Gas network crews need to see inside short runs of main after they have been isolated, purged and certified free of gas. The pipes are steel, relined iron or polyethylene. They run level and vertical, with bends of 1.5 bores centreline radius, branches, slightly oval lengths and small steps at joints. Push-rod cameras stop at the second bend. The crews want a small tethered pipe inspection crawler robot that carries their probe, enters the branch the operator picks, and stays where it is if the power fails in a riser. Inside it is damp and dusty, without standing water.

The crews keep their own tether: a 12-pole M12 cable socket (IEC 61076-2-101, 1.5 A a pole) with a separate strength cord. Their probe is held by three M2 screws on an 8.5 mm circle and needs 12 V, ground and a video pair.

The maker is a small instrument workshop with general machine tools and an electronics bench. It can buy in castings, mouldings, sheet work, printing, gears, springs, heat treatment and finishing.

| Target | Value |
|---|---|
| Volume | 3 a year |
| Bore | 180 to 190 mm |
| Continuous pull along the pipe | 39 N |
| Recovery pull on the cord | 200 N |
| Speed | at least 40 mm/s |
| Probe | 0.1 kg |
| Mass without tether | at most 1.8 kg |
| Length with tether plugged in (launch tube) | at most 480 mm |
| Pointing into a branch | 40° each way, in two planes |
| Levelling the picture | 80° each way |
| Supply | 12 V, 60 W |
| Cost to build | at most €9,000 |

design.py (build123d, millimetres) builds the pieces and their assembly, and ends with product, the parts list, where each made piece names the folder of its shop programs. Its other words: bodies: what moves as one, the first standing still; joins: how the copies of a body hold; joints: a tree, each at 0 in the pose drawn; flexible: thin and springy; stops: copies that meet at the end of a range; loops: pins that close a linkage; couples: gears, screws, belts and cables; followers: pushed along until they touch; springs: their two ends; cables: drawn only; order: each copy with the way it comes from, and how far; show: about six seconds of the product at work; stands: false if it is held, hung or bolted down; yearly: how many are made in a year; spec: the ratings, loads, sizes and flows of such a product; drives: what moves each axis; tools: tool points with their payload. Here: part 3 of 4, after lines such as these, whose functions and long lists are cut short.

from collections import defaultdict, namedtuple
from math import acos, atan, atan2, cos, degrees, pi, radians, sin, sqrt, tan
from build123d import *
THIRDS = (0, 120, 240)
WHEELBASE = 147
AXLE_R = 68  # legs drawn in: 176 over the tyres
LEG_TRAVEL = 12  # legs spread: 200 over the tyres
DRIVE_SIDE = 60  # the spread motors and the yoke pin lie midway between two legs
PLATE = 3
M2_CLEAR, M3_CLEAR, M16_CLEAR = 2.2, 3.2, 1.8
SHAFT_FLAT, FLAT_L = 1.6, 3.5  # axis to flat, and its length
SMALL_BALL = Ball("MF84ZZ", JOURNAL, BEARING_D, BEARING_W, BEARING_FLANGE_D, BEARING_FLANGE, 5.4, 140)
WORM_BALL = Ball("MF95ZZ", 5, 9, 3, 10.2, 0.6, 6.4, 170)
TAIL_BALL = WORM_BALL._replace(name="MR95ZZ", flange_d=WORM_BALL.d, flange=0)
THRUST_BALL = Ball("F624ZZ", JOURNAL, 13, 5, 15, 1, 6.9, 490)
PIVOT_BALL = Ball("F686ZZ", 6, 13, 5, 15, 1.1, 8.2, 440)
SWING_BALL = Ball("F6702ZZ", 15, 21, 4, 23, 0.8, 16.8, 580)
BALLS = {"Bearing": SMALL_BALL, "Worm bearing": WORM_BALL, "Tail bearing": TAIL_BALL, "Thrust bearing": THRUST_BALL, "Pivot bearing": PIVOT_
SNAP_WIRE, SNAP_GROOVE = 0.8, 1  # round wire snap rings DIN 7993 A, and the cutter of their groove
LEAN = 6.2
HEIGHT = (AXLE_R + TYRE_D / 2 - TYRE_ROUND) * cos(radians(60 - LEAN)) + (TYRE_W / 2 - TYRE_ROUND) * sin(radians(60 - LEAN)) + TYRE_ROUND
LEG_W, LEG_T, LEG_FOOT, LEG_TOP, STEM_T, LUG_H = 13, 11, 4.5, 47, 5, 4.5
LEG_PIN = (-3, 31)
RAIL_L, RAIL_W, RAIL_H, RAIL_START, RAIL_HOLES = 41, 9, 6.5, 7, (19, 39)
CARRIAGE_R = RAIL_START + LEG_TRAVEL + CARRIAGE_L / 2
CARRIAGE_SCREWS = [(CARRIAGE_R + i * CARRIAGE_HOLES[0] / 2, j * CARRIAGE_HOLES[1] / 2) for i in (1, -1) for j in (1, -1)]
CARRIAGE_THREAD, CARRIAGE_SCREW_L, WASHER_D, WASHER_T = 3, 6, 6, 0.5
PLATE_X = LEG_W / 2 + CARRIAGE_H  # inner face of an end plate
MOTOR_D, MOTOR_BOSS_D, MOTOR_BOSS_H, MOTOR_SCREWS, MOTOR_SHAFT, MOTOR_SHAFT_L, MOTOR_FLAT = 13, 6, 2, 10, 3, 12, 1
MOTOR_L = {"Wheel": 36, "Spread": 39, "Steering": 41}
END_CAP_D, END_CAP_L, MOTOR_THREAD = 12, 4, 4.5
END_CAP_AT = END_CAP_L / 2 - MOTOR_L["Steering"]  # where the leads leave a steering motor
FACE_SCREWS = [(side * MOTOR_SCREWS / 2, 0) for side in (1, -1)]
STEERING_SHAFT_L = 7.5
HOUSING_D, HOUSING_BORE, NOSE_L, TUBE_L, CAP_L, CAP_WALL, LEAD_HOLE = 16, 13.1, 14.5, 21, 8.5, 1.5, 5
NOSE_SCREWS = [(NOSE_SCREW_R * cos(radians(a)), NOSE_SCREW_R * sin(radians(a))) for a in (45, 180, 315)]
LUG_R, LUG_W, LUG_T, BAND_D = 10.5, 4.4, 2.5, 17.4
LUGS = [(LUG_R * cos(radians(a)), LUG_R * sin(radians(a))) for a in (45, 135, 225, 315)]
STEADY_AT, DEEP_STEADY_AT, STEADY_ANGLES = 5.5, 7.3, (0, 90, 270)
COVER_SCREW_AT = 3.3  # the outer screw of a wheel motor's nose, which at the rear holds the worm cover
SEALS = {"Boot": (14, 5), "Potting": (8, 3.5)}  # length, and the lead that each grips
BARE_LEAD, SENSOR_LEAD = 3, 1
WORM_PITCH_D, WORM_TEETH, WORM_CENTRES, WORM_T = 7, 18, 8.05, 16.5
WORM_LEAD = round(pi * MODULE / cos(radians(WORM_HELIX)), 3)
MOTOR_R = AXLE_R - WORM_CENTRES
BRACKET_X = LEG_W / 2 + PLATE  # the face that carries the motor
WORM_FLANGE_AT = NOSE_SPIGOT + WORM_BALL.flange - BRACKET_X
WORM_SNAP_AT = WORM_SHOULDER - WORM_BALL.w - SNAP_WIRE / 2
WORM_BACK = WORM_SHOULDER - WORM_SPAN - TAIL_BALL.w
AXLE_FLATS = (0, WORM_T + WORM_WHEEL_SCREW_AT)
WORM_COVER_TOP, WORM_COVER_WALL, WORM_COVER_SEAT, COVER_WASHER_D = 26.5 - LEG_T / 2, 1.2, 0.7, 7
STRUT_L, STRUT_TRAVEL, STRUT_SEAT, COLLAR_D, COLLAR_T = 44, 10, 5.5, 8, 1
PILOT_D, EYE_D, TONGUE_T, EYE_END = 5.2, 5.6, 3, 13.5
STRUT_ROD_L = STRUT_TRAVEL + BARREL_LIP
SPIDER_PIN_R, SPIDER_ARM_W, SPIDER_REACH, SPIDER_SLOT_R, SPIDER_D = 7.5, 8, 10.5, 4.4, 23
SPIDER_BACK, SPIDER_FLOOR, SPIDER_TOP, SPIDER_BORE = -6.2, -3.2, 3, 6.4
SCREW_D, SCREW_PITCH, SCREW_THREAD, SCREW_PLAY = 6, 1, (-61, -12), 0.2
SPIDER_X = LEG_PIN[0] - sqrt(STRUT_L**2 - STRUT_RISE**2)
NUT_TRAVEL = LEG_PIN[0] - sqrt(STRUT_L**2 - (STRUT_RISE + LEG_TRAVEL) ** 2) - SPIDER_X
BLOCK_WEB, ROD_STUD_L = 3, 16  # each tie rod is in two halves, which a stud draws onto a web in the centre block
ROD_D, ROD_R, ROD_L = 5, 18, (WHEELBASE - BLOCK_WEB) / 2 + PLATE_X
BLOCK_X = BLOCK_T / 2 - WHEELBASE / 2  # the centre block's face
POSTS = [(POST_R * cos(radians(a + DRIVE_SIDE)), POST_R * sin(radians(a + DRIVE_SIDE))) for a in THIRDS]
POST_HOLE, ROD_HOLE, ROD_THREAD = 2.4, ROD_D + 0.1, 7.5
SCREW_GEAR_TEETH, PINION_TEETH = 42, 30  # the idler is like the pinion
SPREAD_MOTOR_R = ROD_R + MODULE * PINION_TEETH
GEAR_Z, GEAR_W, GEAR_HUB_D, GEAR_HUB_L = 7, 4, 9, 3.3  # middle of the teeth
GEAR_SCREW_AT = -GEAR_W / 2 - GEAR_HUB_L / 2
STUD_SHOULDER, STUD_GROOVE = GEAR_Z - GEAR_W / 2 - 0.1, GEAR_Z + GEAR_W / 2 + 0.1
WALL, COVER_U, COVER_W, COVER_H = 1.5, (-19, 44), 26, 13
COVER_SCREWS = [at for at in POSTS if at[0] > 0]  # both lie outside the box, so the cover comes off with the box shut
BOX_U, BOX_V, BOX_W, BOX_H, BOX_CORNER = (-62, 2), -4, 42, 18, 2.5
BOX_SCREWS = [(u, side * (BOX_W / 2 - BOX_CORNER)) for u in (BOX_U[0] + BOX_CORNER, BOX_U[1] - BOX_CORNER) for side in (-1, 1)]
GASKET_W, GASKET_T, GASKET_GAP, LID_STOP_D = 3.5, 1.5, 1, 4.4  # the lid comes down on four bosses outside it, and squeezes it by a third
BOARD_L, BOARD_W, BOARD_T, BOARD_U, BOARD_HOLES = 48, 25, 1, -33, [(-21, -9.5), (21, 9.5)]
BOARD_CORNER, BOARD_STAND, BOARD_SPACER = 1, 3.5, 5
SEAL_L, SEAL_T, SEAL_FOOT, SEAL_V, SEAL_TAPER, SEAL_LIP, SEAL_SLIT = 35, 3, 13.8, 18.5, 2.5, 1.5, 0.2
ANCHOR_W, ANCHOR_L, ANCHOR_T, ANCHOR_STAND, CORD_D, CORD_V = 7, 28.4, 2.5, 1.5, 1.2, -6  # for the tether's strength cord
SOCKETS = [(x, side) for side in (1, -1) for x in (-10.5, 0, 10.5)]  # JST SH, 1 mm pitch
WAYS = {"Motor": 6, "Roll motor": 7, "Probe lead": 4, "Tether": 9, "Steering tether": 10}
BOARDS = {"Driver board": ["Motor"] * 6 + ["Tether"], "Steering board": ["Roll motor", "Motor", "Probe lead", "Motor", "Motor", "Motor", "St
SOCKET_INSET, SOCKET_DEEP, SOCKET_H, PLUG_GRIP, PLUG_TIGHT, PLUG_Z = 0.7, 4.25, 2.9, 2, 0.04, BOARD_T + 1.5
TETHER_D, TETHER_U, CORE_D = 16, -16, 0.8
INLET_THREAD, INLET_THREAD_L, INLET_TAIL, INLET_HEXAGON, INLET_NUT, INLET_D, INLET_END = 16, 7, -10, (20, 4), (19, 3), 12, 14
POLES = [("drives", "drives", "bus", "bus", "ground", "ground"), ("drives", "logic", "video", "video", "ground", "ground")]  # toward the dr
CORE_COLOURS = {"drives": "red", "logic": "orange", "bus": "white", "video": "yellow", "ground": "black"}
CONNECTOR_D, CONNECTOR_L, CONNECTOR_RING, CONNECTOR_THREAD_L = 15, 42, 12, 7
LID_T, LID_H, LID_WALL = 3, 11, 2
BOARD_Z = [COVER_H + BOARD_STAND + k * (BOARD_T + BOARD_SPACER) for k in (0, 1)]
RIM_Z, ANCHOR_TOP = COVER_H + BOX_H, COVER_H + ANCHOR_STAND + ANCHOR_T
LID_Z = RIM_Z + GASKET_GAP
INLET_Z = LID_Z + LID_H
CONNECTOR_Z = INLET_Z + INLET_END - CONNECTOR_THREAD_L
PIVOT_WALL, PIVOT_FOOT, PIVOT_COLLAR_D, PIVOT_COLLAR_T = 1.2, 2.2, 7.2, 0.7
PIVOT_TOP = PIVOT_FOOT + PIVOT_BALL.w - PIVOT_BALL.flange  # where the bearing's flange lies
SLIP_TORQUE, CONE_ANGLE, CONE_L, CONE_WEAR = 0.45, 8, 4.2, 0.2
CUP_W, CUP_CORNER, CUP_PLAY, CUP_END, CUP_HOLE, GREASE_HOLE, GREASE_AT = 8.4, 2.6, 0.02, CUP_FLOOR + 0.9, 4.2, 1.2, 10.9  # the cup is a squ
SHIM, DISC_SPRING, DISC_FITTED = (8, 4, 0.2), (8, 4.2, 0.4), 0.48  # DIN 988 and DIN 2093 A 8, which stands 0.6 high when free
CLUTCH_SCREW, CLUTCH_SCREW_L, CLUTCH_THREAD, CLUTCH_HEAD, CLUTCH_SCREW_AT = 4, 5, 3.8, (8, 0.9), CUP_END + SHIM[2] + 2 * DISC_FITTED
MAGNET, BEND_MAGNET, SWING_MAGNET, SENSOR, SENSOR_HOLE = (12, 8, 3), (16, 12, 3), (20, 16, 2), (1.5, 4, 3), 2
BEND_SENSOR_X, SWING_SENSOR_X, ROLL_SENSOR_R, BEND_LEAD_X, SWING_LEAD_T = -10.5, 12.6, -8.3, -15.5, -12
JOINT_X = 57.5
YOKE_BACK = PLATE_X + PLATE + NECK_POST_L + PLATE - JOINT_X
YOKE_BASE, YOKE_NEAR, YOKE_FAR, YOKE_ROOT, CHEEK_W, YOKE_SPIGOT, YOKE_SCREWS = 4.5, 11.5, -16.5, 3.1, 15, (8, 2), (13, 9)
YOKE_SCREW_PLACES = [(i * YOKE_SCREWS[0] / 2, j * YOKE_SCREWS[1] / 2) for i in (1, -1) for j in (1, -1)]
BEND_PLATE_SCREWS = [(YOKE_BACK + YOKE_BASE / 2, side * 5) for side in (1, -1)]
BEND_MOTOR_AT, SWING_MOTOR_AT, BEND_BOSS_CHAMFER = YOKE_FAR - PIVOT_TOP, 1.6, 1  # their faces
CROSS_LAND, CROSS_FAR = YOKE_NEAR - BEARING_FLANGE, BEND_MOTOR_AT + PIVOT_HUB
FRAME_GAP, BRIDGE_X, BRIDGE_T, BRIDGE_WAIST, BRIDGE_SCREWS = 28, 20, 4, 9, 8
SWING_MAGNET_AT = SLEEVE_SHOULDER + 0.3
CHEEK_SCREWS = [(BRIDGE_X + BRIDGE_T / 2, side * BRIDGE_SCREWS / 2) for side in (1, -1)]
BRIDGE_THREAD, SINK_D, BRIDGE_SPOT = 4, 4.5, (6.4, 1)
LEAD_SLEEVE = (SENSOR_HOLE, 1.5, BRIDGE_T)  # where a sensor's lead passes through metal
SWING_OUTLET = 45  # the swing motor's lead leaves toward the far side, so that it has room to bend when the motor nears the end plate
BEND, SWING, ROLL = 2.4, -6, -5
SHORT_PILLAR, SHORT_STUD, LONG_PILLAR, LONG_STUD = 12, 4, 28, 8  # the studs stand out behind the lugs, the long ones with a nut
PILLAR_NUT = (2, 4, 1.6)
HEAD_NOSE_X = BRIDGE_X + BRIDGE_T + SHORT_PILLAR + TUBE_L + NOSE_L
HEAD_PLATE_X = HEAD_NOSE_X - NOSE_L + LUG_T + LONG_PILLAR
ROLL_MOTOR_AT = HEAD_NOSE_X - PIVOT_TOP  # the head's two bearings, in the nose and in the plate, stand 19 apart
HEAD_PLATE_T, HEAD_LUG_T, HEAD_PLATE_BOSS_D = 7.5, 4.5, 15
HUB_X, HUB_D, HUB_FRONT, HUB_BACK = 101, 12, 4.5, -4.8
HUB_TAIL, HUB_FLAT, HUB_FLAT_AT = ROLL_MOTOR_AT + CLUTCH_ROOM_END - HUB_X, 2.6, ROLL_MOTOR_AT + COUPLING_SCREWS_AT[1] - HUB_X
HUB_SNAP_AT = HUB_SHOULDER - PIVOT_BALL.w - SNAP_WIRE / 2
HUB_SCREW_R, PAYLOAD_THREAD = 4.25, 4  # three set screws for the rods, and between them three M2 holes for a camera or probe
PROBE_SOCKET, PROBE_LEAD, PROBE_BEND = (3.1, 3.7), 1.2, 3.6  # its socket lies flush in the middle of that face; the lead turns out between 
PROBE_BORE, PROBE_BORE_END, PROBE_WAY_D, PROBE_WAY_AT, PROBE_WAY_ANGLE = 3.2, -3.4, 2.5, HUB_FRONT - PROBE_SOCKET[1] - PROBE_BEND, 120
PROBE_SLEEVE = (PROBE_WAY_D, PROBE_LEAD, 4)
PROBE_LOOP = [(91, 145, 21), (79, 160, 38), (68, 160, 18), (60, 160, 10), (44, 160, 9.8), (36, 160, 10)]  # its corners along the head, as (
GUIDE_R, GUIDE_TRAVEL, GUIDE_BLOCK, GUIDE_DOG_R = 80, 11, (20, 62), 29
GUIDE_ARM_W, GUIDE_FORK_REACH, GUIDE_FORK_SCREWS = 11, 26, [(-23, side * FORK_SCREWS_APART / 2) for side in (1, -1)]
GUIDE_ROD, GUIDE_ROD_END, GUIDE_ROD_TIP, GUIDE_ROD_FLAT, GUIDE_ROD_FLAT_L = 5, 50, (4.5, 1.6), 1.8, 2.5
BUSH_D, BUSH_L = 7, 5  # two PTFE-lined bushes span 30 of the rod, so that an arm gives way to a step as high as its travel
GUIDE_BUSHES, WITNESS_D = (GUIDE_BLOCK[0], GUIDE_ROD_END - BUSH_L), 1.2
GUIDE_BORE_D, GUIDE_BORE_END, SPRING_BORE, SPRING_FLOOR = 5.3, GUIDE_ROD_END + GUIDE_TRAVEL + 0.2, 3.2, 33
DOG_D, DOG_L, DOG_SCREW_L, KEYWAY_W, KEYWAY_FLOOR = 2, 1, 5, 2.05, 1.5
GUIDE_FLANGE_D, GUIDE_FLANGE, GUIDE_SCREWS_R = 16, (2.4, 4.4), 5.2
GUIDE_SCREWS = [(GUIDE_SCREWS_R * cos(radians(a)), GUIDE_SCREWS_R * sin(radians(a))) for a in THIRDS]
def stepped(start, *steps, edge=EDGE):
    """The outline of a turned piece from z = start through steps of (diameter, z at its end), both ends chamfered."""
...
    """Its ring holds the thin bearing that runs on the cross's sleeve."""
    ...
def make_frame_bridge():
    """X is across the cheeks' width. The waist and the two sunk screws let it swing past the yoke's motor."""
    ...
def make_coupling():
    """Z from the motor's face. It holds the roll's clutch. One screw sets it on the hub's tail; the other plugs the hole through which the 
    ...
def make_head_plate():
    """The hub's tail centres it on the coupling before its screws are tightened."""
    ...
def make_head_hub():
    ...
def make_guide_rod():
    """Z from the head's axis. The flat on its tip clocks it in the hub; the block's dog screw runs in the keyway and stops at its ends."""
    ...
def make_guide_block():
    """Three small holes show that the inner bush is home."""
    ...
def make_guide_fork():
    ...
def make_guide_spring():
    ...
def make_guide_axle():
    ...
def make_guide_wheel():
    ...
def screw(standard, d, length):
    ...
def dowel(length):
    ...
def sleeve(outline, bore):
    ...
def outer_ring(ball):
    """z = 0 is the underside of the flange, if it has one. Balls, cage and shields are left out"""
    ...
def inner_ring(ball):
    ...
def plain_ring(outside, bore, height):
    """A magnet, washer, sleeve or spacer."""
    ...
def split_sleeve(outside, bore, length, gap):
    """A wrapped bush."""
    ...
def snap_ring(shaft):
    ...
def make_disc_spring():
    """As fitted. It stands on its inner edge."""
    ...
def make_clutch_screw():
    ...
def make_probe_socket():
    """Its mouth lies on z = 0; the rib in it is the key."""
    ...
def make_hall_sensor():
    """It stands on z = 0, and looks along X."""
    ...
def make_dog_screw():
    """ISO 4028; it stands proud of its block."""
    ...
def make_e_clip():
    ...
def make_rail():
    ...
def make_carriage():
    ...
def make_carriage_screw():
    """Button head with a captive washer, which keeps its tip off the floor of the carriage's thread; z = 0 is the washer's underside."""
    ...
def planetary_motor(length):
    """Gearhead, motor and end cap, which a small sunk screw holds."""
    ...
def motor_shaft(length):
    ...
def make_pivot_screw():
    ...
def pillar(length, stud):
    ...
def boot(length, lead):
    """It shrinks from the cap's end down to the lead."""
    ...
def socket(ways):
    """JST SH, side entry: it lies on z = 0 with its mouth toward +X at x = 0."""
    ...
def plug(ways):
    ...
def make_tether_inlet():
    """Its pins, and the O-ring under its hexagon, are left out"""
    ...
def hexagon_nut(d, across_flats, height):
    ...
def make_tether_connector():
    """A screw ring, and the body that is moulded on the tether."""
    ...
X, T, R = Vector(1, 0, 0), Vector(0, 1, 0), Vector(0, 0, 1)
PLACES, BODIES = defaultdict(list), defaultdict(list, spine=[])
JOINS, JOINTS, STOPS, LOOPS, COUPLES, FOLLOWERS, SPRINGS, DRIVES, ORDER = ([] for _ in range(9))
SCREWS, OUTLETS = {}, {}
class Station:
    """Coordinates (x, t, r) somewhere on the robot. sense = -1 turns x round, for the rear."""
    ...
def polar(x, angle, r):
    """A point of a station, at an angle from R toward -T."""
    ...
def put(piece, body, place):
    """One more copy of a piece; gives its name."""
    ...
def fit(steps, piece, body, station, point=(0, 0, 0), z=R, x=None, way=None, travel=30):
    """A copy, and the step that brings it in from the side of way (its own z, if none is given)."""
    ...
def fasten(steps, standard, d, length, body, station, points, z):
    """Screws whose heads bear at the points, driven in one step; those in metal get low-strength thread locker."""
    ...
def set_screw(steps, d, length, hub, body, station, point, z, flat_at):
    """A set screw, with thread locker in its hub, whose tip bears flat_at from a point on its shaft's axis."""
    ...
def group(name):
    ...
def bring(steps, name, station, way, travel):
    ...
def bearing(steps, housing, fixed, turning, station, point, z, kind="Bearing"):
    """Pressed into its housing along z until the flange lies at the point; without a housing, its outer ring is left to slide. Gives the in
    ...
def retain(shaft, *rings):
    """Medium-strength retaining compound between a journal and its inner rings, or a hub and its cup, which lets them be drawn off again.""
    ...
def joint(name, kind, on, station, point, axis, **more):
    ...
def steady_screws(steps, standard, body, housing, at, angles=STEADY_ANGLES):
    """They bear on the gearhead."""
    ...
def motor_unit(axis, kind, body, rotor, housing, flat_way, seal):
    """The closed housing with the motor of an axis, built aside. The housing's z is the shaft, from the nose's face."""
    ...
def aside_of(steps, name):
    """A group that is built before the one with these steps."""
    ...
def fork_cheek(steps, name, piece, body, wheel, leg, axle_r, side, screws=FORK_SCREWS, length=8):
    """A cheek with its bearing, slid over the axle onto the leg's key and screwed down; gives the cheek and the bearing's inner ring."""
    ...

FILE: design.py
def drive_leg(end, k, leg):
    """A leg with its rail, wheel, worm stage and motor; gives the leg."""
    body, wheel, worm = (f"{end} {what} {k}" for what in ("leg", "wheel", "worm"))
    rear, centre = end == "rear", (0, 0, AXLE_R)

    steps = group(wheel)
    axle = fit(steps, "Wheel axle", wheel, leg, centre, T, R)
    hub = fit(steps, "Wheel hub", wheel, leg, centre, T, R, way=-T)
    set_screw(steps, 2, 3, hub, wheel, leg, centre, -R, SHAFT_FLAT)
    steps[-1]["travel"] = 20
    JOINS.append([fit(steps, "Tyre", wheel, leg, centre, T, R, way=-T), hub, "glue"])

    housing = Station(leg.place((-BRACKET_X, WORM_T, MOTOR_R), X, T))
    unit = motor_unit(wheel, "Wheel", body, worm, housing, -T * leg.sense, "Potting" if rear else "Boot")

    steps = group(body)
    block = fit(steps, "Leg", body, leg)
    rail = fit(steps, "Rail", body, leg, (LEG_W / 2, 0, RAIL_START), X, R)
    fasten(steps, "ISO4762", 3, 8, body, leg, [(LEG_W / 2 + RAIL_H - 3.5, 0, r) for r in RAIL_HOLES], X)
    carriage = fit(steps, "Carriage", "spine", leg, (LEG_W / 2, 0, CARRIAGE_R), X, R, way=R, travel=35)
    bracket, ring = fork_cheek(steps, f"{end} bracket {k}", f"{end.capitalize()} motor bracket", body, wheel, leg, AXLE_R, 1)
    bring(steps, wheel, leg, -T, 30)
    retain(axle, ring, fork_cheek(steps, f"{end} cheek {k}", "Fork plate", body, wheel, leg, AXLE_R, -1)[1])
    gear = fit(steps, "Worm wheel", wheel, leg, (0, WORM_T, AXLE_R), T, R, travel=12)
    set_screw(steps, 2, 2.5, gear, wheel, leg, (0, AXLE_FLATS[1], AXLE_R), -R, SHAFT_FLAT)
    aside = aside_of(steps, worm)
    screw_gear = fit(aside, "Worm", worm, leg, (0, WORM_T, MOTOR_R), X, R)
    retain(screw_gear, bearing(aside, bracket, body, worm, leg, (WORM_FLANGE_AT, WORM_T, MOTOR_R), X, "Worm bearing"))
    JOINS.append([fit(aside, "Worm snap ring", worm, leg, (WORM_SNAP_AT, WORM_T, MOTOR_R), X, way=-X, travel=4), screw_gear, "snap"])
    retain(screw_gear, bearing(aside, None, body, worm, leg, (WORM_BACK, WORM_T, MOTOR_R), X, "Tail bearing"))
    bring(steps, worm, leg, -X, 16)
    steps[-1].update(lead=WORM_LEAD, at=leg.at(0, WORM_T, MOTOR_R))
    bring(steps, f"{wheel} motor", leg, -X, 20)
    fasten(steps, "ISO4762", 1.6, 6, body, housing, [(*at, PLATE) for at in NOSE_SCREWS], R)
    if rear:
        seat = Vector(-BRACKET_X - COVER_SCREW_AT, LEG_T / 2 + WORM_COVER_TOP - WORM_COVER_SEAT, MOTOR_R)
        fit(steps, "Worm cover", body, leg, (0, LEG_T / 2, AXLE_R), T, R)
        fit(steps, "Cover washer", body, leg, seat, T, travel=5)
        fasten(steps, "ISO7045", 1.6, 5, body, leg, [seat + T * WASHER_T], T)
    else:
        fasten(steps, "ISO7045", 1.6, 3, body, housing, [(HOUSING_D / 2, 0, -COVER_SCREW_AT)], X)

    joint(body, "slide", "spine", leg, (LEG_W / 2 + RAIL_H / 2, 0, CARRIAGE_R), R, range=[0, LEG_TRAVEL], lifted=True)
    joint(wheel, "hinge", body, leg, centre, -T)
    joint(worm, "hinge", body, leg, (0, WORM_T, MOTOR_R), X * leg.sense)
    STOPS.append({"joint": body, "at": LEG_TRAVEL, "between": [block, carriage]})
    COUPLES.append({"follows": worm, "drive": wheel, "ratio": -WORM_TEETH, "between": [screw_gear, gear]})
    DRIVES.append({"joint": wheel, "by": unit, "rated": 0.13, "peak": 0.3, "speed": 145})  # 0.028 N m x 18 x 0.26, with the worm only oiled; the peak is at the driver's 0.33 A
    return block


def strut(end, k, leg):
    """A captive spring between the spider and a leg; gives its name."""
    name, eye_body = f"{end} strut {k}", f"{end} strut eye {k}"
    lower, upper = Vector(SPIDER_X, 0, SPIDER_PIN_R), Vector(LEG_PIN[0], 0, LEG_PIN[1])
    along = (upper - lower).normalized()
    steps = group(name)
    eye = fit(steps, "Strut eye", eye_body, leg, lower, along, T)
    spring = fit(steps, "Strut spring", eye_body, leg, lower + along * STRUT_SEAT, along, T)
    barrel = fit(steps, "Strut barrel", name, leg, upper, along, T)
    rod = fit(steps, "Strut rod", eye_body, leg, lower + along * EYE_END, along, T, travel=40)
    JOINS.extend([[spring, eye, "press"], [rod, eye, "glue"]])
    FOLLOWERS.append({"joint": name, "between": [barrel, rod], "toward": -1})  # the spring holds the barrel on the rod's head, which is an end stop and no cam
    joint(eye_body, "hinge", f"{end} nut", leg, lower, T)
    joint(name, "slide", eye_body, leg, lower + along * (EYE_END + STRUT_ROD_L), -along, range=[0, STRUT_TRAVEL])
    LOOPS.append({"between": [name, f"{end} leg {k}"], "at": leg.at(*upper), "axis": leg.way(T)})
    STOPS.extend([{"joint": name, "at": 0, "between": [barrel, rod]}, {"joint": name, "at": STRUT_TRAVEL, "between": [barrel, eye]}])
    SPRINGS.append({"copy": spring, "from": [eye_body, leg.at(*lower + along * STRUT_SEAT)], "to": [name, leg.at(*upper - along * STRUT_SEAT)]})
    return name

def body_end(main, end, station, centre_ring):
    """One half of the drive body: lead screw, spider, struts, end plate, spread drive and three legs."""
    nut, lead, idler, pinion = (f"{end} {what}" for what in ("nut", "lead screw", "idler", "pinion"))
    legs, side = [station.turned(a) for a in THIRDS], station.turned(DRIVE_SIDE)
    face, teeth = PLATE_X + PLATE, PLATE_X + PLATE + GEAR_Z
    # The range is the travel that spreads the legs; once the tyres meet the wall the nut runs on and presses the struts in
    joint(nut, "slide", "spine", station, (SPIDER_X, 0, 0), X, range=[0, round(NUT_TRAVEL, 1)], lifted=True)
    for name, r in ((lead, 0), (idler, ROD_R), (pinion, SPREAD_MOTOR_R)):
        joint(name, "hinge", "spine", side, (teeth if r else PLATE_X, 0, r), X)

    blocks = [drive_leg(end, k, leg) for k, leg in enumerate(legs, 1)]
    struts = [strut(end, k, leg) for k, leg in enumerate(legs, 1)]
    steps = group(nut)
    spider = fit(steps, "Spider", nut, station, (SPIDER_X, 0, 0), X, R)
    bush = fit(steps, "Lead nut", nut, station, (SPIDER_X + SPIDER_BACK, 0, 0), X, R, way=-X)
    JOINS.append([bush, spider, "press"])
    for name, leg in zip(struts, legs):
        bring(steps, name, leg, R, 20)
        JOINS.append([fit(steps, "Spider pin", nut, leg, (SPIDER_X, -SPIDER_ARM_W / 2, SPIDER_PIN_R), T, travel=12), spider, "press"])
    shaft = fit(steps, "Lead screw", lead, side, (0, 0, 0), X, -R, travel=90)
    retain(shaft, fit(steps, "Thrust collar", lead, side, (BLOCK_X + THRUST_BALL.flange, 0, 0), X, way=-X, travel=10))
    bring(main, nut, station, X, 100)
    stop = fit(main, "Stop bush", "spine", side, z=X, travel=60)

    housing = Station(side.place((PLATE_X, 0, SPREAD_MOTOR_R), X, T))
    unit = motor_unit(nut, "Spread", "spine", pinion, housing, T * side.sense, "Potting")
    steps = group(f"{end} plate")
    plate = fit(steps, "End plate", "spine", side, (PLATE_X, 0, 0), X, R)
    retain(shaft, centre_ring, bearing(steps, plate, "spine", lead, side, (PLATE_X, 0, 0), X))
    bring(steps, f"{nut} motor", side, -X, 20)
    fasten(steps, "ISO4762", 1.6, 8, "spine", housing, [(*at, PLATE) for at in FACE_SCREWS], R)
    bring(main, f"{end} plate", station, X, 80)
    fit(main, "Idler stud", "spine", side, (face, 0, ROD_R), X, T)
    fasten(main, "ISO7380", 3, 8, "spine", side, [(face, ROD_R * sin(radians(a)), ROD_R * cos(radians(a))) for a in THIRDS[1:]], X)

    for k, (leg, block) in enumerate(zip(legs, blocks), 1):
        STOPS.append({"joint": f"{end} leg {k}", "at": 0, "between": [block, stop]})
        bring(main, f"{end} leg {k}", leg, R, 60)
        main.append({"put": [put("Carriage screw", "spine", leg.place((face, t, r), X)) for r, t in CARRIAGE_SCREWS], "from": leg.way(X), "travel": 14})
        JOINS.append([fit(main, "Leg pin", f"{end} leg {k}", leg, (LEG_PIN[0], -5, LEG_PIN[1]), T, way=T if k == 2 else -T, travel=13), block, "press"])

    large = fit(main, "Screw gear", lead, side, (teeth, 0, 0), X, -R)
    set_screw(main, 2, 3, large, lead, side, (teeth + GEAR_SCREW_AT, 0, 0), -R, SHAFT_FLAT)
    small = fit(main, "Pinion", pinion, side, (teeth, 0, SPREAD_MOTOR_R), X, R)
    set_screw(main, 2, 3, small, pinion, side, (teeth + GEAR_SCREW_AT, 0, SPREAD_MOTOR_R), R, MOTOR_FLAT)
    middle = fit(main, "Idler", idler, side, (teeth, 0, ROD_R), X, R.rotate(Axis.X, 180 / PINION_TEETH))
    fit(main, "E-clip", "spine", side, (face + STUD_GROOVE, 0, ROD_R), X, T, way=-T, travel=8)
    COUPLES.extend([{"follows": lead, "drive": nut, "ratio": -360 / SCREW_PITCH, "between": [shaft, bush]},
                    {"follows": idler, "drive": lead, "ratio": -SCREW_GEAR_TEETH / PINION_TEETH, "between": [middle, large]},
                    {"follows": pinion, "drive": idler, "ratio": -1, "between": [small, middle]}])
    DRIVES.append({"joint": nut, "by": unit, "rated": 90, "peak": 230, "speed": 2})  # 0.065 N m x 1.4 on M6 x 1 gives 90 N; the peak is at the driver's 0.33 A


def steering_motor(steps, axis, carrier, body, station, rotor, face, z, x, lead):
    """A bare gear motor, screwed by its face into its carrier, and the bearing over it; gives the inner ring.
    The shaft points along z and turns with the station rotor; the lead leaves the end cap toward lead."""
    unit = [put("Steering motor", body, station.place(face, z, x)), put("Steering motor shaft", axis, rotor.place(face, z, x))]
    steps.append({"put": unit, "from": station.way(-z), "travel": 45})
    fasten(steps, "JCIS10-70", 1.6, 4, body, station, [face + z * PIVOT_WALL + x * u for u, _ in FACE_SCREWS], z)
    OUTLETS[axis] = body, BARE_LEAD, station.at(*face + z * END_CAP_AT + lead * END_CAP_D / 2), station.way(lead), 0
    DRIVES.append({"joint": axis, "by": unit, "rated": 0.35, "peak": SLIP_TORQUE, "speed": 60})  # the rating is the gearhead's; the peak is the clutch's, and what the driver's 0.08 A give
    return bearing(steps, carrier, body, axis, station, face + z * PIVOT_TOP, -z, "Pivot bearing")


def steering_drive(steps, axis, carrier, body, station, rotor, face, z, x, lead):
    """The motor of the bend, the swing or the roll with its clutch, which is set at this step; gives the cup."""
    ring = steering_motor(steps, axis, carrier, body, station, rotor, face, z, x, lead)
    spindle = fit(steps, "Slip spindle", axis, rotor, face, z, x, travel=14)
    retain(spindle, ring)
    cup = fit(steps, "Clutch cup", axis, rotor, face, z, x, travel=8)
    fit(steps, "Clutch shim", axis, rotor, face + z * CUP_END, z, travel=5)
    fit(steps, "Disc spring", axis, rotor, face + z * (CUP_END + SHIM[2]), z, travel=5)
    fit(steps, "Disc spring", axis, rotor, face + z * CLUTCH_SCREW_AT, -z, way=z, travel=5)
    JOINS.append([fit(steps, "Clutch screw", axis, rotor, face + z * CLUTCH_SCREW_AT, z, travel=10), spindle, "glue"])
    return cup


def guide_arm(k, arm):
    """A sprung block with a free wheel, built aside; gives the block."""
    body, wheel, centre = f"guide arm {k}", f"guide wheel {k}", (0, 0, GUIDE_R)
    steps = group(wheel)
    fit(steps, "Guide wheel", wheel, arm, centre, T, R)
    axle = fit(steps, "Guide axle", wheel, arm, centre, T, R)
    fasten(steps, "ISO10642", 2, 6, wheel, arm, [(x, GUIDE_FLANGE[1], GUIDE_R + r) for r, x in GUIDE_SCREWS], T)
    steps = group(body)
    block = fit(steps, "Guide block", body, arm)
    JOINS.extend([fit(steps, "Guide bush", body, arm, (0, 0, r), way=-R, travel=35), block, "press"] for r in GUIDE_BUSHES[::-1])
    ring = fork_cheek(steps, f"guide cheek {k}a", "Guide fork", body, wheel, arm, GUIDE_R, 1, GUIDE_FORK_SCREWS, 6)[1]
    bring(steps, wheel, arm, -T, 20)
    retain(axle, ring, fork_cheek(steps, f"guide cheek {k}b", "Guide fork", body, wheel, arm, GUIDE_R, -1, GUIDE_FORK_SCREWS, 6)[1])
    joint(body, "slide", "head roll", arm, (0, 0, GUIDE_DOG_R), -R, range=[0, GUIDE_TRAVEL])
    joint(wheel, "hinge", body, arm, centre, -T)
    return block


def guide_head():
    """The roll drive in its cage of pillars, the hub and the three guide arms, built aside."""
    joint("head roll", "hinge", "swing", HEAD, (HEAD_PLATE_X + HEAD_PLATE_T / 2, 0, 0), X, range=[-90 - ROLL, 90 - ROLL])
    arms, rotor, face = [ROTOR.turned(a - DRIVE_SIDE) for a in THIRDS], HEAD.turned(ROLL), X * ROLL_MOTOR_AT
    blocks = [guide_arm(k, arm) for k, arm in enumerate(arms, 1)]

    steps = group("hub")
    hub = fit(steps, "Head hub", "head roll", ROTOR, z=X, x=R)
    JOINS.append([fit(steps, "Ring magnet", "head roll", ROTOR, X * HUB_BACK, -X), hub, "glue"])
    JOINS.append([fit(steps, "Probe socket", "head roll", ROTOR, X * HUB_FRONT, X, R, travel=8), hub, "glue"])  # potted, with its lead
    JOINS.append([fit(steps, "Probe sleeve", "head roll", ROTOR, polar(PROBE_WAY_AT, PROBE_WAY_ANGLE, PROBE_BEND), polar(0, PROBE_WAY_ANGLE, 1), travel=6), hub, "glue"])
    OUTLETS["probe"] = "swing", PROBE_LEAD, HEAD.at(*polar(*PROBE_LOOP[-1])), HEAD.way(-X), 0
    steps = group("head plate")
    plate = fit(steps, "Head plate", "swing", HEAD, (HEAD_PLATE_X, 0, 0), X, R)
    retain(hub, bearing(steps, plate, "swing", "head roll", HEAD, (HEAD_PLATE_X, 0, 0), X, "Pivot bearing"))
    JOINS.extend([fit(steps, "Hall sensor", "swing", HEAD, X * (HEAD_PLATE_X + HEAD_LUG_T) + way * ROLL_SENSOR_R, X, way), plate, "glue"] for way in (R, T))
    bring(steps, "hub", HEAD, X, 25)
    JOINS.append([fit(steps, "Hub snap ring", "head roll", ROTOR, X * HUB_SNAP_AT, X, way=-X, travel=10), hub, "snap"])

    steps, housing = group("head"), Station(HEAD.place((HEAD_NOSE_X, 0, 0), X, R))
    nose = fit(steps, "Roll motor nose", "swing", housing)
    fit(steps, "Motor tube", "swing", housing, (0, 0, -NOSE_L - TUBE_L), way=-R)
    for at in LUGS:
        fit(steps, "Long pillar", "swing", housing, (*at, LUG_T - NOSE_L))
        fit(steps, "Pillar nut", "swing", housing, (*at, -LUG_T - NOSE_L), -R, travel=5)
    cup = steering_drive(steps, "head roll", nose, "swing", HEAD, rotor, face, X, R, -R)
    steady_screws(steps, "ISO4026", "swing", housing, DEEP_STEADY_AT)
    for at in LUGS:
        fit(steps, "Short pillar", "swing", housing, (*at, -NOSE_L - TUBE_L), -R)
    coupling = fit(steps, "Coupling", "head roll", rotor, face, X, R)
    retain(coupling, cup)
    set_screw(steps, 2.5, 2, coupling, "head roll", rotor, face + X * GREASE_AT, R, CUP_W / 2 + 0.1)
    bring(steps, "head plate", HEAD, X, 15)
    fasten(steps, "ISO4762", 2, 8, "swing", HEAD, [(HEAD_PLATE_X + HEAD_LUG_T, v, u) for u, v in LUGS], X)
    set_screw(steps, 2.5, 3, coupling, "head roll", ROTOR, X * HUB_FLAT_AT, R, HUB_FLAT)
    for k, (arm, block) in enumerate(zip(arms, blocks), 1):
        body = f"guide arm {k}"
        rod = fit(steps, "Guide rod", "head roll", arm)
        retain(hub, rod)
        set_screw(steps, 2, 2.5, hub, "head roll", arm, R * HUB_SCREW_R, X, GUIDE_ROD_FLAT)
        spring = fit(steps, "Guide spring", body, arm, (0, 0, SPRING_FLOOR))
        bring(steps, body, arm, R, 50)
        dog = fit(steps, "Dog screw", body, arm, (-KEYWAY_FLOOR - 0.05 - DOG_SCREW_L, 0, GUIDE_DOG_R), -X, travel=12)
        JOINS.append([dog, block, "glue"])
        STOPS.extend({"joint": body, "at": at, "between": [dog, rod]} for at in (0, GUIDE_TRAVEL))
        SPRINGS.append({"copy": spring, "from": ["head roll", arm.at(r=SPRING_FLOOR)], "to": [body, arm.at(r=GUIDE_BORE_END)]})
    bridge = fit(steps, "Frame bridge", "swing", HEAD, (BRIDGE_X, 0, 0), X, R, way=-X)
    JOINS.append([fit(steps, "Lead sleeve", "swing", HEAD, (BRIDGE_X, SWING_LEAD_T, 0), X, way=-X, travel=8), bridge, "glue"])
    fasten(steps, "ISO7045", 2, 8, "swing", HEAD, [(BRIDGE_X, v, u) for u, v in LUGS if u > 0], -X)
    fasten(steps, "ISO10642", 2, 6, "swing", HEAD, [(BRIDGE_X + BRIDGE_SPOT[1], v, u) for u, v in LUGS if u < 0], -X)


def head(main):
    """The steering joint and what it carries. Each motor goes in nose first, so that its lead passes through no bore."""
    joint("bend", "hinge", "spine", YOKE, (0, 0, 0), R, range=[-45 - BEND, 60 - BEND])
    joint("swing", "hinge", "bend", CROSS_AT, (0, 0, 0), T, range=[-60 - SWING, 52 - SWING])
    guide_head()

    steps = group("yoke")
    yoke = fit(steps, "Yoke", "spine", YOKE)
    bend_ring = bearing(steps, yoke, "spine", "bend", YOKE, (0, 0, YOKE_NEAR), R)
    fit(steps, "Neck", "spine", YOKE, (PLATE_X + PLATE - JOINT_X, 0, 0), X, R, way=-X)
    fasten(steps, "ISO7045", 2, 6, "spine", YOKE, [(YOKE_BACK - PLATE, v, u) for u, v in YOKE_SCREW_PLACES], -X)
    bring(main, "yoke", YOKE, X, 30)
    fasten(main, "ISO4762", 2, 20, "spine", YOKE, [(YOKE_BACK, v, u) for u, v in POSTS], X)  # their ends stand out behind the end plate

    steps = group("bush cheek")
    cheek = fit(steps, "Bush cheek", "swing", HEAD, (0, -FRAME_GAP / 2, 0), -T)
    swing_ring = bearing(steps, cheek, "swing", "bend", HEAD, (0, -FRAME_GAP / 2, 0), -T, "Swing bearing")
    JOINS.append([fit(steps, "Hall sensor", "swing", HEAD, (SWING_SENSOR_X, -FRAME_GAP / 2, 0), T), cheek, "glue"])
    steps = group("cross")
    cross = fit(steps, "Cross", "bend", CROSS_AT, z=T, x=-X)
    JOINS.append([fit(steps, "Bend magnet", "bend", CROSS_AT, R * (CROSS_FAR + BEND_MAGNET[2]), -R), cross, "glue"])
    JOINS.append([fit(steps, "Swing magnet", "bend", CROSS_AT, T * SWING_MAGNET_AT, T, way=-T), cross, "glue"])
    bring(steps, "bush cheek", CROSS_AT, -T, 20)
    retain(cross, swing_ring)
    swing_cup = steering_drive(steps, "swing", cross, "bend", CROSS_AT, HEAD, T * SWING_MOTOR_AT, T, X, -X.rotate(Axis.Y, -SWING_OUTLET))
    steps, face = group("bend motor"), R * BEND_MOTOR_AT
    plate = fit(steps, "Bend motor plate", "spine", YOKE, face)
    retain(cross, steering_drive(steps, "bend", plate, "spine", YOKE, CROSS_AT, face, R, X, -X))
    JOINS.append([fit(steps, "Hall sensor", "spine", YOKE, (BEND_SENSOR_X, 0, YOKE_FAR)), plate, "glue"])
    JOINS.append([fit(steps, "Lead sleeve", "spine", YOKE, (BEND_LEAD_X, 0, YOKE_FAR), -R, travel=8), plate, "glue"])

    bring(main, "cross", CROSS_AT, -R, 35)
    retain(fit(main, "Pivot screw", "bend", CROSS_AT, (0, 0, CROSS_LAND)), bend_ring)
    bring(main, "bend motor", YOKE, -R, 15)
    fasten(main, "ISO7045", 2, 6, "spine", YOKE, [(*at, YOKE_FAR - PLATE) for at in BEND_PLATE_SCREWS], -R)
    bring(main, "head", HEAD, T, 32)
    fasten(main, "ISO10642", 2, 6, "swing", HEAD, [(x, -FRAME_GAP / 2 - PLATE, u) for x, u in CHEEK_SCREWS], -T)
    retain(fit(main, "Drive cheek", "swing", HEAD, (0, FRAME_GAP / 2, 0), T), swing_cup)
    fasten(main, "ISO10642", 2, 6, "swing", HEAD, [(x, FRAME_GAP / 2 + PLATE, u) for x, u in CHEEK_SCREWS], T)


def rear_box(main):
    """The gear cover with two boards in its sealed box, the lid with the tether's connector, and the anchor of its cord."""
    cover = fit(main, "Gear cover", "spine", COVER)
    fit(main, "Cord anchor", "spine", COVER, (0, 0, COVER_H + ANCHOR_STAND))
    fasten(main, "ISO4762", 2, 20, "spine", COVER, [(*at, ANCHOR_TOP) for at in COVER_SCREWS], R)
    mouths, plugs = [((BOARD_U + u, side * (BOARD_W / 2 - SOCKET_INSET)), T * side) for u, side in SOCKETS] + [((BOARD_U + BOARD_L / 2 - SOCKET_INSET, 0), X)], []
    for (name, kinds), z in zip(BOARDS.items(), BOARD_Z):
        steps = group(name.lower())
        board = fit(steps, name, "spine", BOX, (BOARD_U, 0, z))
        for kind, (point, way) in zip(kinds, mouths):
            holder = fit(steps, f"{kind} socket", "spine", BOX, (*point, z + BOARD_T), x=way)
            JOINS.append([holder, board, "solder"])
            plugs.append((kind, (*point, z + BOARD_T), way, holder))
        bring(main, name.lower(), BOX, R, 20)
        if z == BOARD_Z[0]:
            for u, v in BOARD_HOLES:
                fit(main, "Board spacer", "spine", BOX, (BOARD_U + u, v, z + BOARD_T))
    fasten(main, "TAPPING", 2.2, 12, "spine", BOX, [(BOARD_U + u, v, BOARD_Z[1] + BOARD_T) for u, v in BOARD_HOLES], R)
    for kind, point, way, holder in plugs:  # held by their lock ribs and their contacts' friction
        JOINS.append([fit(main, f"{kind} plug", "spine", BOX, point, x=way, way=way, travel=4), holder, "press"])
    for seal, side in (("Upper lead seal", 1), ("Lower lead seal", -1)):
        JOINS.append([fit(main, seal, "spine", BOX, (BOARD_U, side * SEAL_V + SEAL_T / 2, 0), -T, way=R, travel=20), cover, "press"])

    steps, top = group("lid"), (TETHER_U, 0, INLET_Z)
    lid = fit(steps, "Box lid", "spine", BOX, (0, 0, LID_Z))
    JOINS.append([fit(steps, "Lid gasket", "spine", BOX, (0, 0, LID_Z - GASKET_T), way=-R), lid, "glue"])
    fit(steps, "Tether inlet", "spine", BOX, top)
    fit(steps, "Inlet nut", "spine", BOX, Vector(top) - R * LID_T, -R)
    bring(main, "lid", BOX, R, 30)
    fasten(main, "TAPPING", 2.2, 9.5, "spine", BOX, [(*at, LID_Z + LID_T) for at in BOX_SCREWS], R)
    fit(main, "Tether connector", "spine", BOX, (TETHER_U, 0, CONNECTOR_Z))


def robot():
    main, side = [], FRONT.turned(DRIVE_SIDE)
    block = fit(main, "Centre block", "spine", side, (-WHEELBASE / 2, 0, 0), X, R)
    rings = [bearing(main, block, "spine", f"{end} lead screw", station, (BLOCK_X, 0, 0), -X, "Thrust bearing") for end, station in ENDS.items()]
    for angle in THIRDS:
        JOINS.append([fasten(main, "ISO4026", 3, ROD_STUD_L, "spine", side.turned(angle), [((ROD_STUD_L - WHEELBASE) / 2, 0, ROD_R)], X)[0], block, "glue"])
        for station in ENDS.values():
            fit(main, "Tie rod", "spine", station.turned(DRIVE_SIDE + angle), (PLATE_X - ROD_L, 0, ROD_R), X, travel=15)
    for (end, station), ring in zip(ENDS.items(), rings):
        body_end(main, end, station, ring)
    head(main)
    rear_box(main)
    ORDER.extend(main)


FRONT, REAR = Station(Pos(0, 0, HEIGHT) * Rot(LEAN, 0, 0)), Station(Pos(-WHEELBASE, 0, HEIGHT) * Rot(LEAN, 0, 0), -1)
ENDS = {"front": FRONT, "rear": REAR}
YOKE = Station(FRONT.location * Pos(JOINT_X, 0, 0) * Rot(DRIVE_SIDE, 0, 0))
CROSS_AT = Station(YOKE.location * Rot(0, 0, BEND))
HEAD = Station(CROSS_AT.location * Rot(0, SWING, 0))
ROTOR = Station(HEAD.location * Pos(HUB_X, 0, 0) * Rot(ROLL, 0, 0))
COVER = Station(REAR.turned(DRIVE_SIDE).place((PLATE_X + PLATE, 0, 0), X, R))
BOX = Station(COVER.location * Pos(0, BOX_V, 0))
robot()


def cable(d, corners, finish="black rubber"):
    """A cable that rounds off a polygon of (body, point), from its first corner to its last."""
    points = [point for _, point in corners]
    marks = [points[0], *[(a + b) / 2 for a, b in zip(points[1:-2], points[2:-1])], points[-1]]
    through = []
    for (body, corner), a, b in zip(corners[1:-1], marks, marks[1:]):
        through += [[body, a, (corner - a).normalized()], [body, (a + 2 * corner + b) / 4, (b - a).normalized()]]
    return {"d": d, "finish": finish, "through": [*through, [corners[-1][0], points[-1], (points[-1] - points[-2]).normalized()]]}


def motor_lead(axis, socket_at, run_out, run_in, corners):
    """From a motor's end cap, through its boot if it has one, and straight through the lead seal to its plug."""
    body, d, start, way, straight = OUTLETS[axis]
    (u, side), z = SOCKETS[socket_at[1]], BOARD_Z[socket_at[0]] + PLUG_Z
    end, seal, mouth = BOX.at(BOARD_U + u, side * (BOARD_W / 2 - SOCKET_INSET + PLUG_GRIP), z), BOX.at(BOARD_U + u, side * BOX_W / 2, z), BOX.way(T * side)
    free = [("spine" if k else body, FRONT.at(*corner)) for k, corner in enumerate(corners)]
    lead = cable(d, [(body, start + way * straight), (body, start + way * (straight + run_out)), *free, ("spine", seal + mouth * run_in), ("spine", seal)])
    lead["through"].append(["spine", end, -mouth])
    if straight:
        lead["through"].insert(0, [body, start, way])
    return lead


def sensor_leads():
    """From each Hall sensor to the end cap of a motor on the same link, where its cores enter that motor's lead. The roll's second sensor is wired to its first."""
    back, side, high, cap = SENSOR[0] / 2, SENSOR[1] / 2, SENSOR[2] / 2, END_CAP_D / 2
    bend_cap, roll_cap, sensor_x, link_x = BEND_MOTOR_AT + END_CAP_AT, ROLL_MOTOR_AT + END_CAP_AT, HEAD_PLATE_X + HEAD_LUG_T + high, HEAD_PLATE_X + HEAD_PLATE_T - SENSOR_LEAD / 2
    ways = [("spine", YOKE, [(BEND_SENSOR_X - back, 0, YOKE_FAR + 2.4), (BEND_LEAD_X - 0.3, 0, YOKE_FAR + 2.4), (BEND_LEAD_X, 0, -27), (-8, -3, -36), (-9, -9, -52), (-9, -9, bend_cap),
                             (-cap * 0.71, -cap * 0.71, bend_cap)]),
            ("swing", HEAD, [(SWING_SENSOR_X + back, SWING_LEAD_T, 0), (BRIDGE_X - 2, SWING_LEAD_T, 0), (roll_cap + 1, SWING_LEAD_T, 0), (roll_cap + 1, -cap, 0)]),
            ("swing", HEAD, [(sensor_x, 0, ROLL_SENSOR_R - back), (sensor_x, 0, -14), (83, 0, -14), (75, 0, -9.6), (40, 0, -9.6), (roll_cap + 1, 3.6, -12),
                             (roll_cap + 1, cap * 0.5, -cap * 0.87)]),
            ("swing", HEAD, [(link_x, ROLL_SENSOR_R, -side), polar(link_x, 120, 8.6), polar(link_x, 150, 8.6), (link_x, -side, ROLL_SENSOR_R)])]
    return [cable(SENSOR_LEAD, [(body, station.at(*point)) for point in points]) for body, station, points in ways]


def probe_loop():
    """The probe's lead on the head: out of the hub, through a loop that takes up the roll, and along the far side of the motor tube, to which it is laced"""
    back, out = HUB_FRONT - PROBE_SOCKET[1], R.rotate(Axis.X, PROBE_WAY_ANGLE)
    bend = [["head roll", ROTOR.at(*X * (back - PROBE_BEND * sin(a)) + out * PROBE_BEND * (1 - cos(a))), ROTOR.way(out * sin(a) - X * cos(a))] for a in (0, pi / 4, pi / 2)]
    corners = [("head roll", ROTOR.at(*X * (back - PROBE_BEND) + out * r)) for r in (PROBE_BEND + PROBE_SLEEVE[2], 16)] + [("swing", HEAD.at(*polar(*corner))) for corner in PROBE_LOOP]
    return [*bend, *cable(PROBE_LEAD, corners)["through"][:-1]]


def leads():
    """To the eleven motors and to the probe's socket."""
    found = {name: motor_lead(name, *way) for name, way in LEADS.items()}
    found["probe"]["through"][:0] = probe_loop()
    return list(found.values())


def tether_core(board, k, colour):
    """From a board's plug, through a flat loop over the boards that lets the lid be lifted by 70, to the inlet's solder cups. k: its place in the row."""
    plug_end, z, turn, high, cup = BOARD_U + BOARD_L / 2 - SOCKET_INSET + PLUG_GRIP, BOARD_Z[board] + PLUG_Z, -2.5 - 1.5 * board, LID_Z - board, TETHER_U - 2 + 4 * board
    corners = [(plug_end, k, z), (turn, k, z), (turn, k, high), (-12, 4 + k, high), (-28, 12 + k, high), (-48 - k, 10 + k, high - 2), (-48 - k, -6 - k, high - 3),
               (-28, -4 - k, high - 3), (cup, -3 - k, high - 3.6), (cup, -2 - k, INLET_Z + INLET_TAIL)]
    return cable(CORE_D, [("spine", BOX.at(*corner)) for corner in corners], f"{colour} rubber")


def tether():
    """A cable of twelve cores, which lies slack beside a strength cord in their wrap.
    In the box each pole has one core, without its branches to the plugs' other ways, and the cord ends where it is hitched"""
    end = CONNECTOR_Z + CONNECTOR_L
    trail = [BOX.at(TETHER_U, 0, end), BOX.at(TETHER_U, 0, end + 36), Vector(-340, 62, TETHER_D / 2), Vector(-355, 110, TETHER_D / 2)]
    cores = [tether_core(board, k - (len(row) - 1) / 2, CORE_COLOURS[use]) for board, row in enumerate(POLES) for k, use in enumerate(row)]
    cord = [COVER.at(COVER_SCREWS[0][0], CORD_V, ANCHOR_TOP), COVER.at(BOX_U[1], CORD_V, INLET_Z), BOX.at(TETHER_U + TETHER_D / 2, 0, end)]
    return [cable(TETHER_D, [("spine", p) for p in trail]), *cores, cable(CORD_D, [("spine", p) for p in cord])]


# (board, socket), the straight runs at the motor and at the plug, and the corners between them as (x, t, r).
# The loops are free; the leads of swing and head roll each have a bow of 40 behind the spine, which pays out as the head bends.
# Along the spine the leads follow the tie rods, clear of the room that struts and spiders sweep.
LEADS = {
    "front wheel 1": ((0, 5), 11, 12, [(-92, -3, 44), (-109, -19, 46), (-140, -45, 31), (-159, -47, 13), (-176, -40, -3), (-182, -31, -39)]),
    "front wheel 2": ((0, 4), 10, 14, [(-90, -78, -7), (-104, -73, 14), (-137, -63, 8), (-165, -51, 6), (-173, -41, -11), (-174, -28, -42)]),
    "front wheel 3": ((0, 1), 9, 9, [(-89, 31, -33), (-103, 29, -20), (-126, 23, 0), (-149, 21, 24), (-177, 33, 25)]),
    "rear wheel 1": ((0, 2), 10, 6, [(-66, 43, 53), (-91, 46, 23), (-131, 2, 21), (-162, 31, 33), (-182, 28, 28)]),
    "rear wheel 2": ((0, 3), 12, 10, [(-63, -39, -43), (-107, -26, -47), (-121, -21, -41), (-158, -16, -41), (-174, -6, -45)]),
    "rear wheel 3": ((0, 0), 8, 10, [(-67, 63, -42), (-87, 80, -27), (-128, 41, -15), (-156, 49, 2), (-172, 49, 11)]),
    "front nut": ((1, 4), 10, 19, [(-59, -25, -1), (-73, -14, -20), (-98, -11, -22), (-128, -9, -29), (-165, -10, -50)]),
    "rear nut": ((1, 5), 10, 9, [(-94, -25, -2), (-111, -22, -16), (-144, -36, -3), (-172, -34, 2), (-185, -29, -7), (-186, -22, -36)]),
    "bend": ((1, 1), 10, 13, [(32, 31, -35), (16, 17, -33), (-5, 12, -32), (-30, 10, -24), (-59, 14, -18), (-89, 21, -2), (-115, 25, 2),
                              (-157, 34, 11), (-175, 42, 16)]),
    "swing": ((1, 3), 12, 15, [(25, -14, -37), (13, -10, -27), (-9, -7, -29), (-40, 4, -19), (-53, 31, -49), (-85, 27, -53), (-99, 2, -22), (-125, 7, -28),
                               (-148, 3, -36), (-172, 3, -50)]),
    "head roll": ((1, 0), 16, 15, [(85, 11, -30), (63, 10, -34), (56, -5, -46), (21, -7, -45), (-7, 14, -43), (-33, 11, -30), (-55, 45, -36),
                                   (-83, 47, -29), (-99, 26, -4), (-124, 28, 1), (-155, 37, 6), (-173, 45, 18)]),
    "probe": ((1, 2), 8, 14, [(90, 14, -20), (82, 8, -32), (65, 9, -36), (57, -7, -47), (21, -9, -47), (-8, 13, -45), (-33, 11, -33),
                              (-57, 45, -39), (-84, 49, -30), (-100, 29, -3), (-128, 32, 1), (-161, 40, 12), (-175, 38, 25)]),
}


def copies(piece, shape=None):
    shape = shape or screw(*SCREWS[piece])
    return [place * shape for place in PLACES[piece]]


if __name__ == "__main__":
    round_shaft = motor_shaft(MOTOR_SHAFT_L)
    assembly = Compound(children=[
        *copies("Centre block", make_centre_block()),  # Centre block
        *copies("Tie rod", make_tie_rod()),  # Tie rod
        *copies("Wheel axle", make_wheel_axle()),  # Wheel axle
        *copies("Wheel hub", make_wheel_hub()),  # Wheel hub
        *copies("Tyre", make_tyre()),  # Tyre
        *copies("Motor nose", make_motor_nose()),  # Motor nose
        *copies("Wheel motor nose", make_wheel_motor_nose()),  # Wheel motor nose
        *copies("Roll motor nose", make_roll_motor_nose()),  # Roll motor nose
        *copies("Motor tube", make_motor_tube()),  # Motor tube
        *copies("Motor cap", make_motor_cap()),  # Motor cap
        *copies("Leg", make_leg()),  # Leg
        *copies("Front motor bracket", make_front_motor_bracket()),  # Front motor bracket
        *copies("Fork plate", make_fork_plate()),  # Fork plate
        *copies("Worm wheel", make_worm_wheel()),  # Worm wheel
        *copies("Worm", make_worm()),  # Worm
        *copies("Strut eye", make_strut_eye()),  # Strut eye
        *copies("Strut spring", make_strut_spring()),  # Strut spring
        *copies("Strut barrel", make_strut_barrel()),  # Strut barrel
        *copies("Strut rod", make_strut_rod()),  # Strut rod
        *copies("Spider", make_spider()),  # Spider
        *copies("Lead nut", make_lead_nut()),  # Lead nut
        *copies("Lead screw", make_lead_screw()),  # Lead screw
        *copies("Thrust collar", make_thrust_collar()),  # Thrust collar
        *copies("Stop bush", make_stop_bush()),  # Stop bush
        *copies("End plate", make_end_plate()),  # End plate
        *copies("Idler stud", make_idler_stud()),  # Idler stud
        *copies("Screw gear", make_screw_gear()),  # Screw gear
        *copies("Pinion", make_pinion()),  # Pinion
        *copies("Idler", make_idler()),  # Idler
        *copies("Rear motor bracket", make_rear_motor_bracket()),  # Rear motor bracket

        *copies("Worm cover", make_worm_cover()),  # Worm cover
        *copies("Guide wheel", make_guide_wheel()),  # Guide wheel
        *copies("Guide axle", make_guide_axle()),  # Guide axle
        *copies("Guide block", make_guide_block()),  # Guide block
        *copies("Guide fork", make_guide_fork()),  # Guide fork
        *copies("Head hub", make_head_hub()),  # Head hub
        *copies("Guide rod", make_guide_rod()),  # Guide rod
        *copies("Guide spring", make_guide_spring()),  # Guide spring
        *copies("Head plate", make_head_plate()),  # Head plate
        *copies("Bush cheek", make_bush_cheek()),  # Bush cheek
        *copies("Slip spindle", make_slip_spindle()),  # Slip spindle
        *copies("Clutch cup", make_clutch_cup()),  # Clutch cup
        *copies("Coupling", make_coupling()),  # Coupling
        *copies("Frame bridge", make_frame_bridge()),  # Frame bridge
        *copies("Yoke", make_yoke()),  # Yoke
        *copies("Neck", make_neck()),  # Neck
        *copies("Cross", make_cross()),  # Cross
        *copies("Bend motor plate", make_bend_motor_plate()),  # Bend motor plate
        *copies("Drive cheek", make_drive_cheek()),  # Drive cheek
        *copies("Gear cover", make_gear_cover()),  # Gear cover
        *copies("Driver board", make_driver_board()),  # Driver board
        *copies("Steering board", make_steering_board()),  # Steering board
        *copies("Cord anchor", make_cord_anchor()),  # Cord anchor
        *copies("Upper lead seal", make_upper_lead_seal()),  # Upper lead seal
        *copies("Lower lead seal", make_lower_lead_seal()),  # Lower lead seal
        *copies("Lid gasket", make_lid_gasket()),  # Lid gasket
        *copies("Box lid", make_box_lid()),  # Box lid
        *copies("Bearing outer ring", outer_ring(SMALL_BALL)),  # Bearing outer ring
        *copies("Bearing inner ring", inner_ring(SMALL_BALL)),  # Bearing inner ring
        *copies("Worm bearing outer ring", outer_ring(WORM_BALL)),  # Worm bearing outer ring
        *copies("Worm bearing inner ring", inner_ring(WORM_BALL)),  # Worm bearing inner ring
        *copies("Tail bearing outer ring", outer_ring(TAIL_BALL)),  # Tail bearing outer ring
        *copies("Tail bearing inner ring", inner_ring(TAIL_BALL)),  # Tail bearing inner ring
        *copies("Thrust bearing outer ring", outer_ring(THRUST_BALL)),  # Thrust bearing outer ring
        *copies("Thrust bearing inner ring", inner_ring(THRUST_BALL)),  # Thrust bearing inner ring
        *copies("Pivot bearing outer ring", outer_ring(PIVOT_BALL)),  # Pivot bearing outer ring
        *copies("Pivot bearing inner ring", inner_ring(PIVOT_BALL)),  # Pivot bearing inner ring
        *copies("Swing bearing outer ring", outer_ring(SWING_BALL)),  # Swing bearing outer ring
        *copies("Swing bearing inner ring", inner_ring(SWING_BALL)),  # Swing bearing inner ring
        *copies("Worm snap ring", snap_ring(WORM_BALL.bore)),  # Worm snap ring
        *copies("Hub snap ring", snap_ring(PIVOT_BALL.bore)),  # Hub snap ring
        *copies("Clutch shim", sleeve(stepped(0, SHIM[::2], edge=0.02), SHIM[1])),  # Clutch shim
        *copies("Disc spring", make_disc_spring()),  # Disc spring
        *copies("Clutch screw", make_clutch_screw()),  # Clutch screw
        *copies("Probe socket", make_probe_socket()),  # Probe socket
        *copies("Guide bush", split_sleeve(BUSH_D, GUIDE_ROD, BUSH_L, 0.15)),  # Guide bush
        *copies("Ring magnet", plain_ring(*MAGNET)),  # Ring magnet
        *copies("Bend magnet", plain_ring(*BEND_MAGNET)),  # Bend magnet
        *copies("Swing magnet", plain_ring(*SWING_MAGNET)),  # Swing magnet
        *copies("Hall sensor", make_hall_sensor()),  # Hall sensor
        *copies("Lead sleeve", plain_ring(*LEAD_SLEEVE)),  # Lead sleeve
        *copies("Probe sleeve", plain_ring(*PROBE_SLEEVE)),  # Probe sleeve
        *copies("Dog screw", make_dog_screw()),  # Dog screw
        *copies("Cover washer", plain_ring(COVER_WASHER_D, M16_CLEAR, WASHER_T)),  # Cover washer
        *copies("Wheel motor", planetary_motor(MOTOR_L["Wheel"])),  # Wheel motor
        *copies("Wheel motor shaft", round_shaft),  # Wheel motor shaft
        *copies("Boot", boot(*SEALS["Boot"])),  # Boot
        *copies("Rail", make_rail()),  # Rail
        *copies("Carriage", make_carriage()),  # Carriage
        *copies("Spider pin", dowel(8)),  # Spider pin
        *copies("Spread motor", planetary_motor(MOTOR_L["Spread"])),  # Spread motor
        *copies("Spread motor shaft", round_shaft),  # Spread motor shaft
        *copies("Potting", boot(*SEALS["Potting"])),  # Potting
        *copies("Carriage screw", make_carriage_screw()),  # Carriage screw
        *copies("Leg pin", dowel(10)),  # Leg pin
        *copies("E-clip", make_e_clip()),  # E-clip
        *copies("Steering motor", planetary_motor(MOTOR_L["Steering"])),  # Steering motor
        *copies("Steering motor shaft", motor_shaft(STEERING_SHAFT_L)),  # Steering motor shaft
        *copies("Long pillar", pillar(LONG_PILLAR, LONG_STUD)),  # Long pillar
        *copies("Short pillar", pillar(SHORT_PILLAR, SHORT_STUD)),  # Short pillar
        *copies("Pillar nut", hexagon_nut(*PILLAR_NUT)),  # Pillar nut
        *copies("Pivot screw", make_pivot_screw()),  # Pivot screw
        *copies("Motor socket", socket(WAYS["Motor"])),  # Motor socket
        *copies("Motor plug", plug(WAYS["Motor"])),  # Motor plug
        *copies("Roll motor socket", socket(WAYS["Roll motor"])),  # Roll motor socket
        *copies("Roll motor plug", plug(WAYS["Roll motor"])),  # Roll motor plug
        *copies("Probe lead socket", socket(WAYS["Probe lead"])),  # Probe lead socket
        *copies("Probe lead plug", plug(WAYS["Probe lead"])),  # Probe lead plug
        *copies("Tether socket", socket(WAYS["Tether"])),  # Tether socket
        *copies("Tether plug", plug(WAYS["Tether"])),  # Tether plug
        *copies("Steering tether socket", socket(WAYS["Steering tether"])),  # Steering tether socket
        *copies("Steering tether plug", plug(WAYS["Steering tether"])),  # Steering tether plug
        *copies("Tether inlet", make_tether_inlet()),  # Tether inlet
        *copies("Inlet nut", hexagon_nut(INLET_THREAD, *INLET_NUT)),  # Inlet nut
        *copies("Tether connector", make_tether_connector()),  # Tether connector
        *copies("Board spacer", plain_ring(4.5, POST_HOLE, BOARD_SPACER)),  # Board spacer
        *copies("Button screw M3x8"),  # Button screw M3x8
        *copies("Cap screw M1.6x6"),  # Cap screw M1.6x6
        *copies("Cap screw M1.6x8"),  # Cap screw M1.6x8
        *copies("Cap screw M2x20"),  # Cap screw M2x20
        *copies("Cap screw M2x6"),  # Cap screw M2x6
        *copies("Cap screw M2x8"),  # Cap screw M2x8
        *copies("Cap screw M3x8"),  # Cap screw M3x8
        *copies("Pan screw M1.6x2"),  # Pan screw M1.6x2
        *copies("Pan screw M1.6x3"),  # Pan screw M1.6x3
        *copies("Pan screw M1.6x5"),  # Pan screw M1.6x5
        *copies("Pan screw M2x6"),  # Pan screw M2x6
        *copies("Pan screw M2x8"),  # Pan screw M2x8
        *copies("Precision screw M1.6x4"),  # Precision screw M1.6x4
        *copies("Set screw M1.6x2"),  # Set screw M1.6x2
        *copies("Set screw M2.5x2"),  # Set screw M2.5x2
        *copies("Set screw M2.5x3"),  # Set screw M2.5x3
        *copies("Set screw M2x2.5"),  # Set screw M2x2.5
        *copies("Set screw M2x3"),  # Set screw M2x3
        *copies("Set screw M3x16"),  # Set screw M3x16
        *copies("Sunk screw M2x6"),  # Sunk screw M2x6
        *copies("Tapping screw M2.2x12"),  # Tapping screw M2.2x12
        *copies("Tapping screw M2.2x9.5"),  # Tapping screw M2.2x9.5
    ])


def made(name, material, finish=None, **more):
    return name, {"folder": name.lower().replace(" ", "_"), "material": material, "finish": finish or material.split()[0], **more}


def thread(d, start, end, male=False):
    return {"male": male, "d": d, "pitch": {1.6: 0.35, 2: 0.4, 2.5: 0.45, 3: 0.5, 4: 0.7, 6: 1, 12: 1, 16: 1.5}[d], "from": start, "to": end}


def gear_motor(kind, name, grams):
    threads = [thread(1.6, (*at, 0), (*at, -MOTOR_THREAD)) for at in FACE_SCREWS]
    return {f"{kind} motor": {"bought": name, "material": "steel", "finish": "dark grey steel", "grams": grams, "threads": threads},
            f"{kind} motor shaft": {"bought": name, "material": "steel", "finish": "steel", "grams": 0.8}}


def ball_bearing(kind, grams):
    ball = BALLS[kind]
    name = f"{'flanged ' if ball.flange else ''}ball bearing {ball.name} {ball.bore} x {ball.d} x {ball.w}, static {ball.static} N"
    return {f"{kind} {ring} ring": {"bought": name, "material": "bearing steel", "finish": "steel", "grams": round(share * grams, 2)} for ring, share in (("outer", 0.7), ("inner", 0.3))}


def snap_entry(shaft, grams):
    return {"bought": f"round wire snap ring DIN 7993 A{shaft}, on a shaft {shaft}, wire {SNAP_WIRE}", "material": "spring steel", "finish": "steel", "grams": grams, "flexible": True}


def magnet_entry(sizes, grams):
    return {"bought": "ring magnet {} x {} x {}, magnetised across, neodymium".format(*sizes), "material": "steel", "finish": "nickel", "grams": grams}


def driven(angle):
    return {f"{where} wheel {k}": angle for where in (*ENDS, "guide") for k in (1, 2, 3)}


def pillar_entry(length, stud, grams):
    return {"bought": f"male-female hexagon standoff M2 x {length} + {stud}, 4 across flats, nickel-plated brass", "material": "brass", "finish": "nickel", "grams": grams,
            "threads": [thread(2, (0, 0, 0), (0, 0, -stud), True), thread(2, (0, 0, length), (0, 0, length - 5))]}


ALUMINIUM, HARD_ALUMINIUM, STAINLESS, BRASS = "aluminium 6061-T6", "aluminium 7075-T6", "stainless steel 303", "brass C360"
TOUGH_STEEL = "alloy steel 42CrMo4"  # as sold, hardened and tempered: the head bears the robot's whole pull on one guide wheel
BRONZE, CASE_STEEL = "phosphor bronze", "case-hardening steel 16MnCr5"
RAIL = "profile rail and carriage miniature 9, standard, 41 long, 1.86 kN"

product = {
    "name": "Wall-pressing pipe inspection robot",
    "yearly": 3,
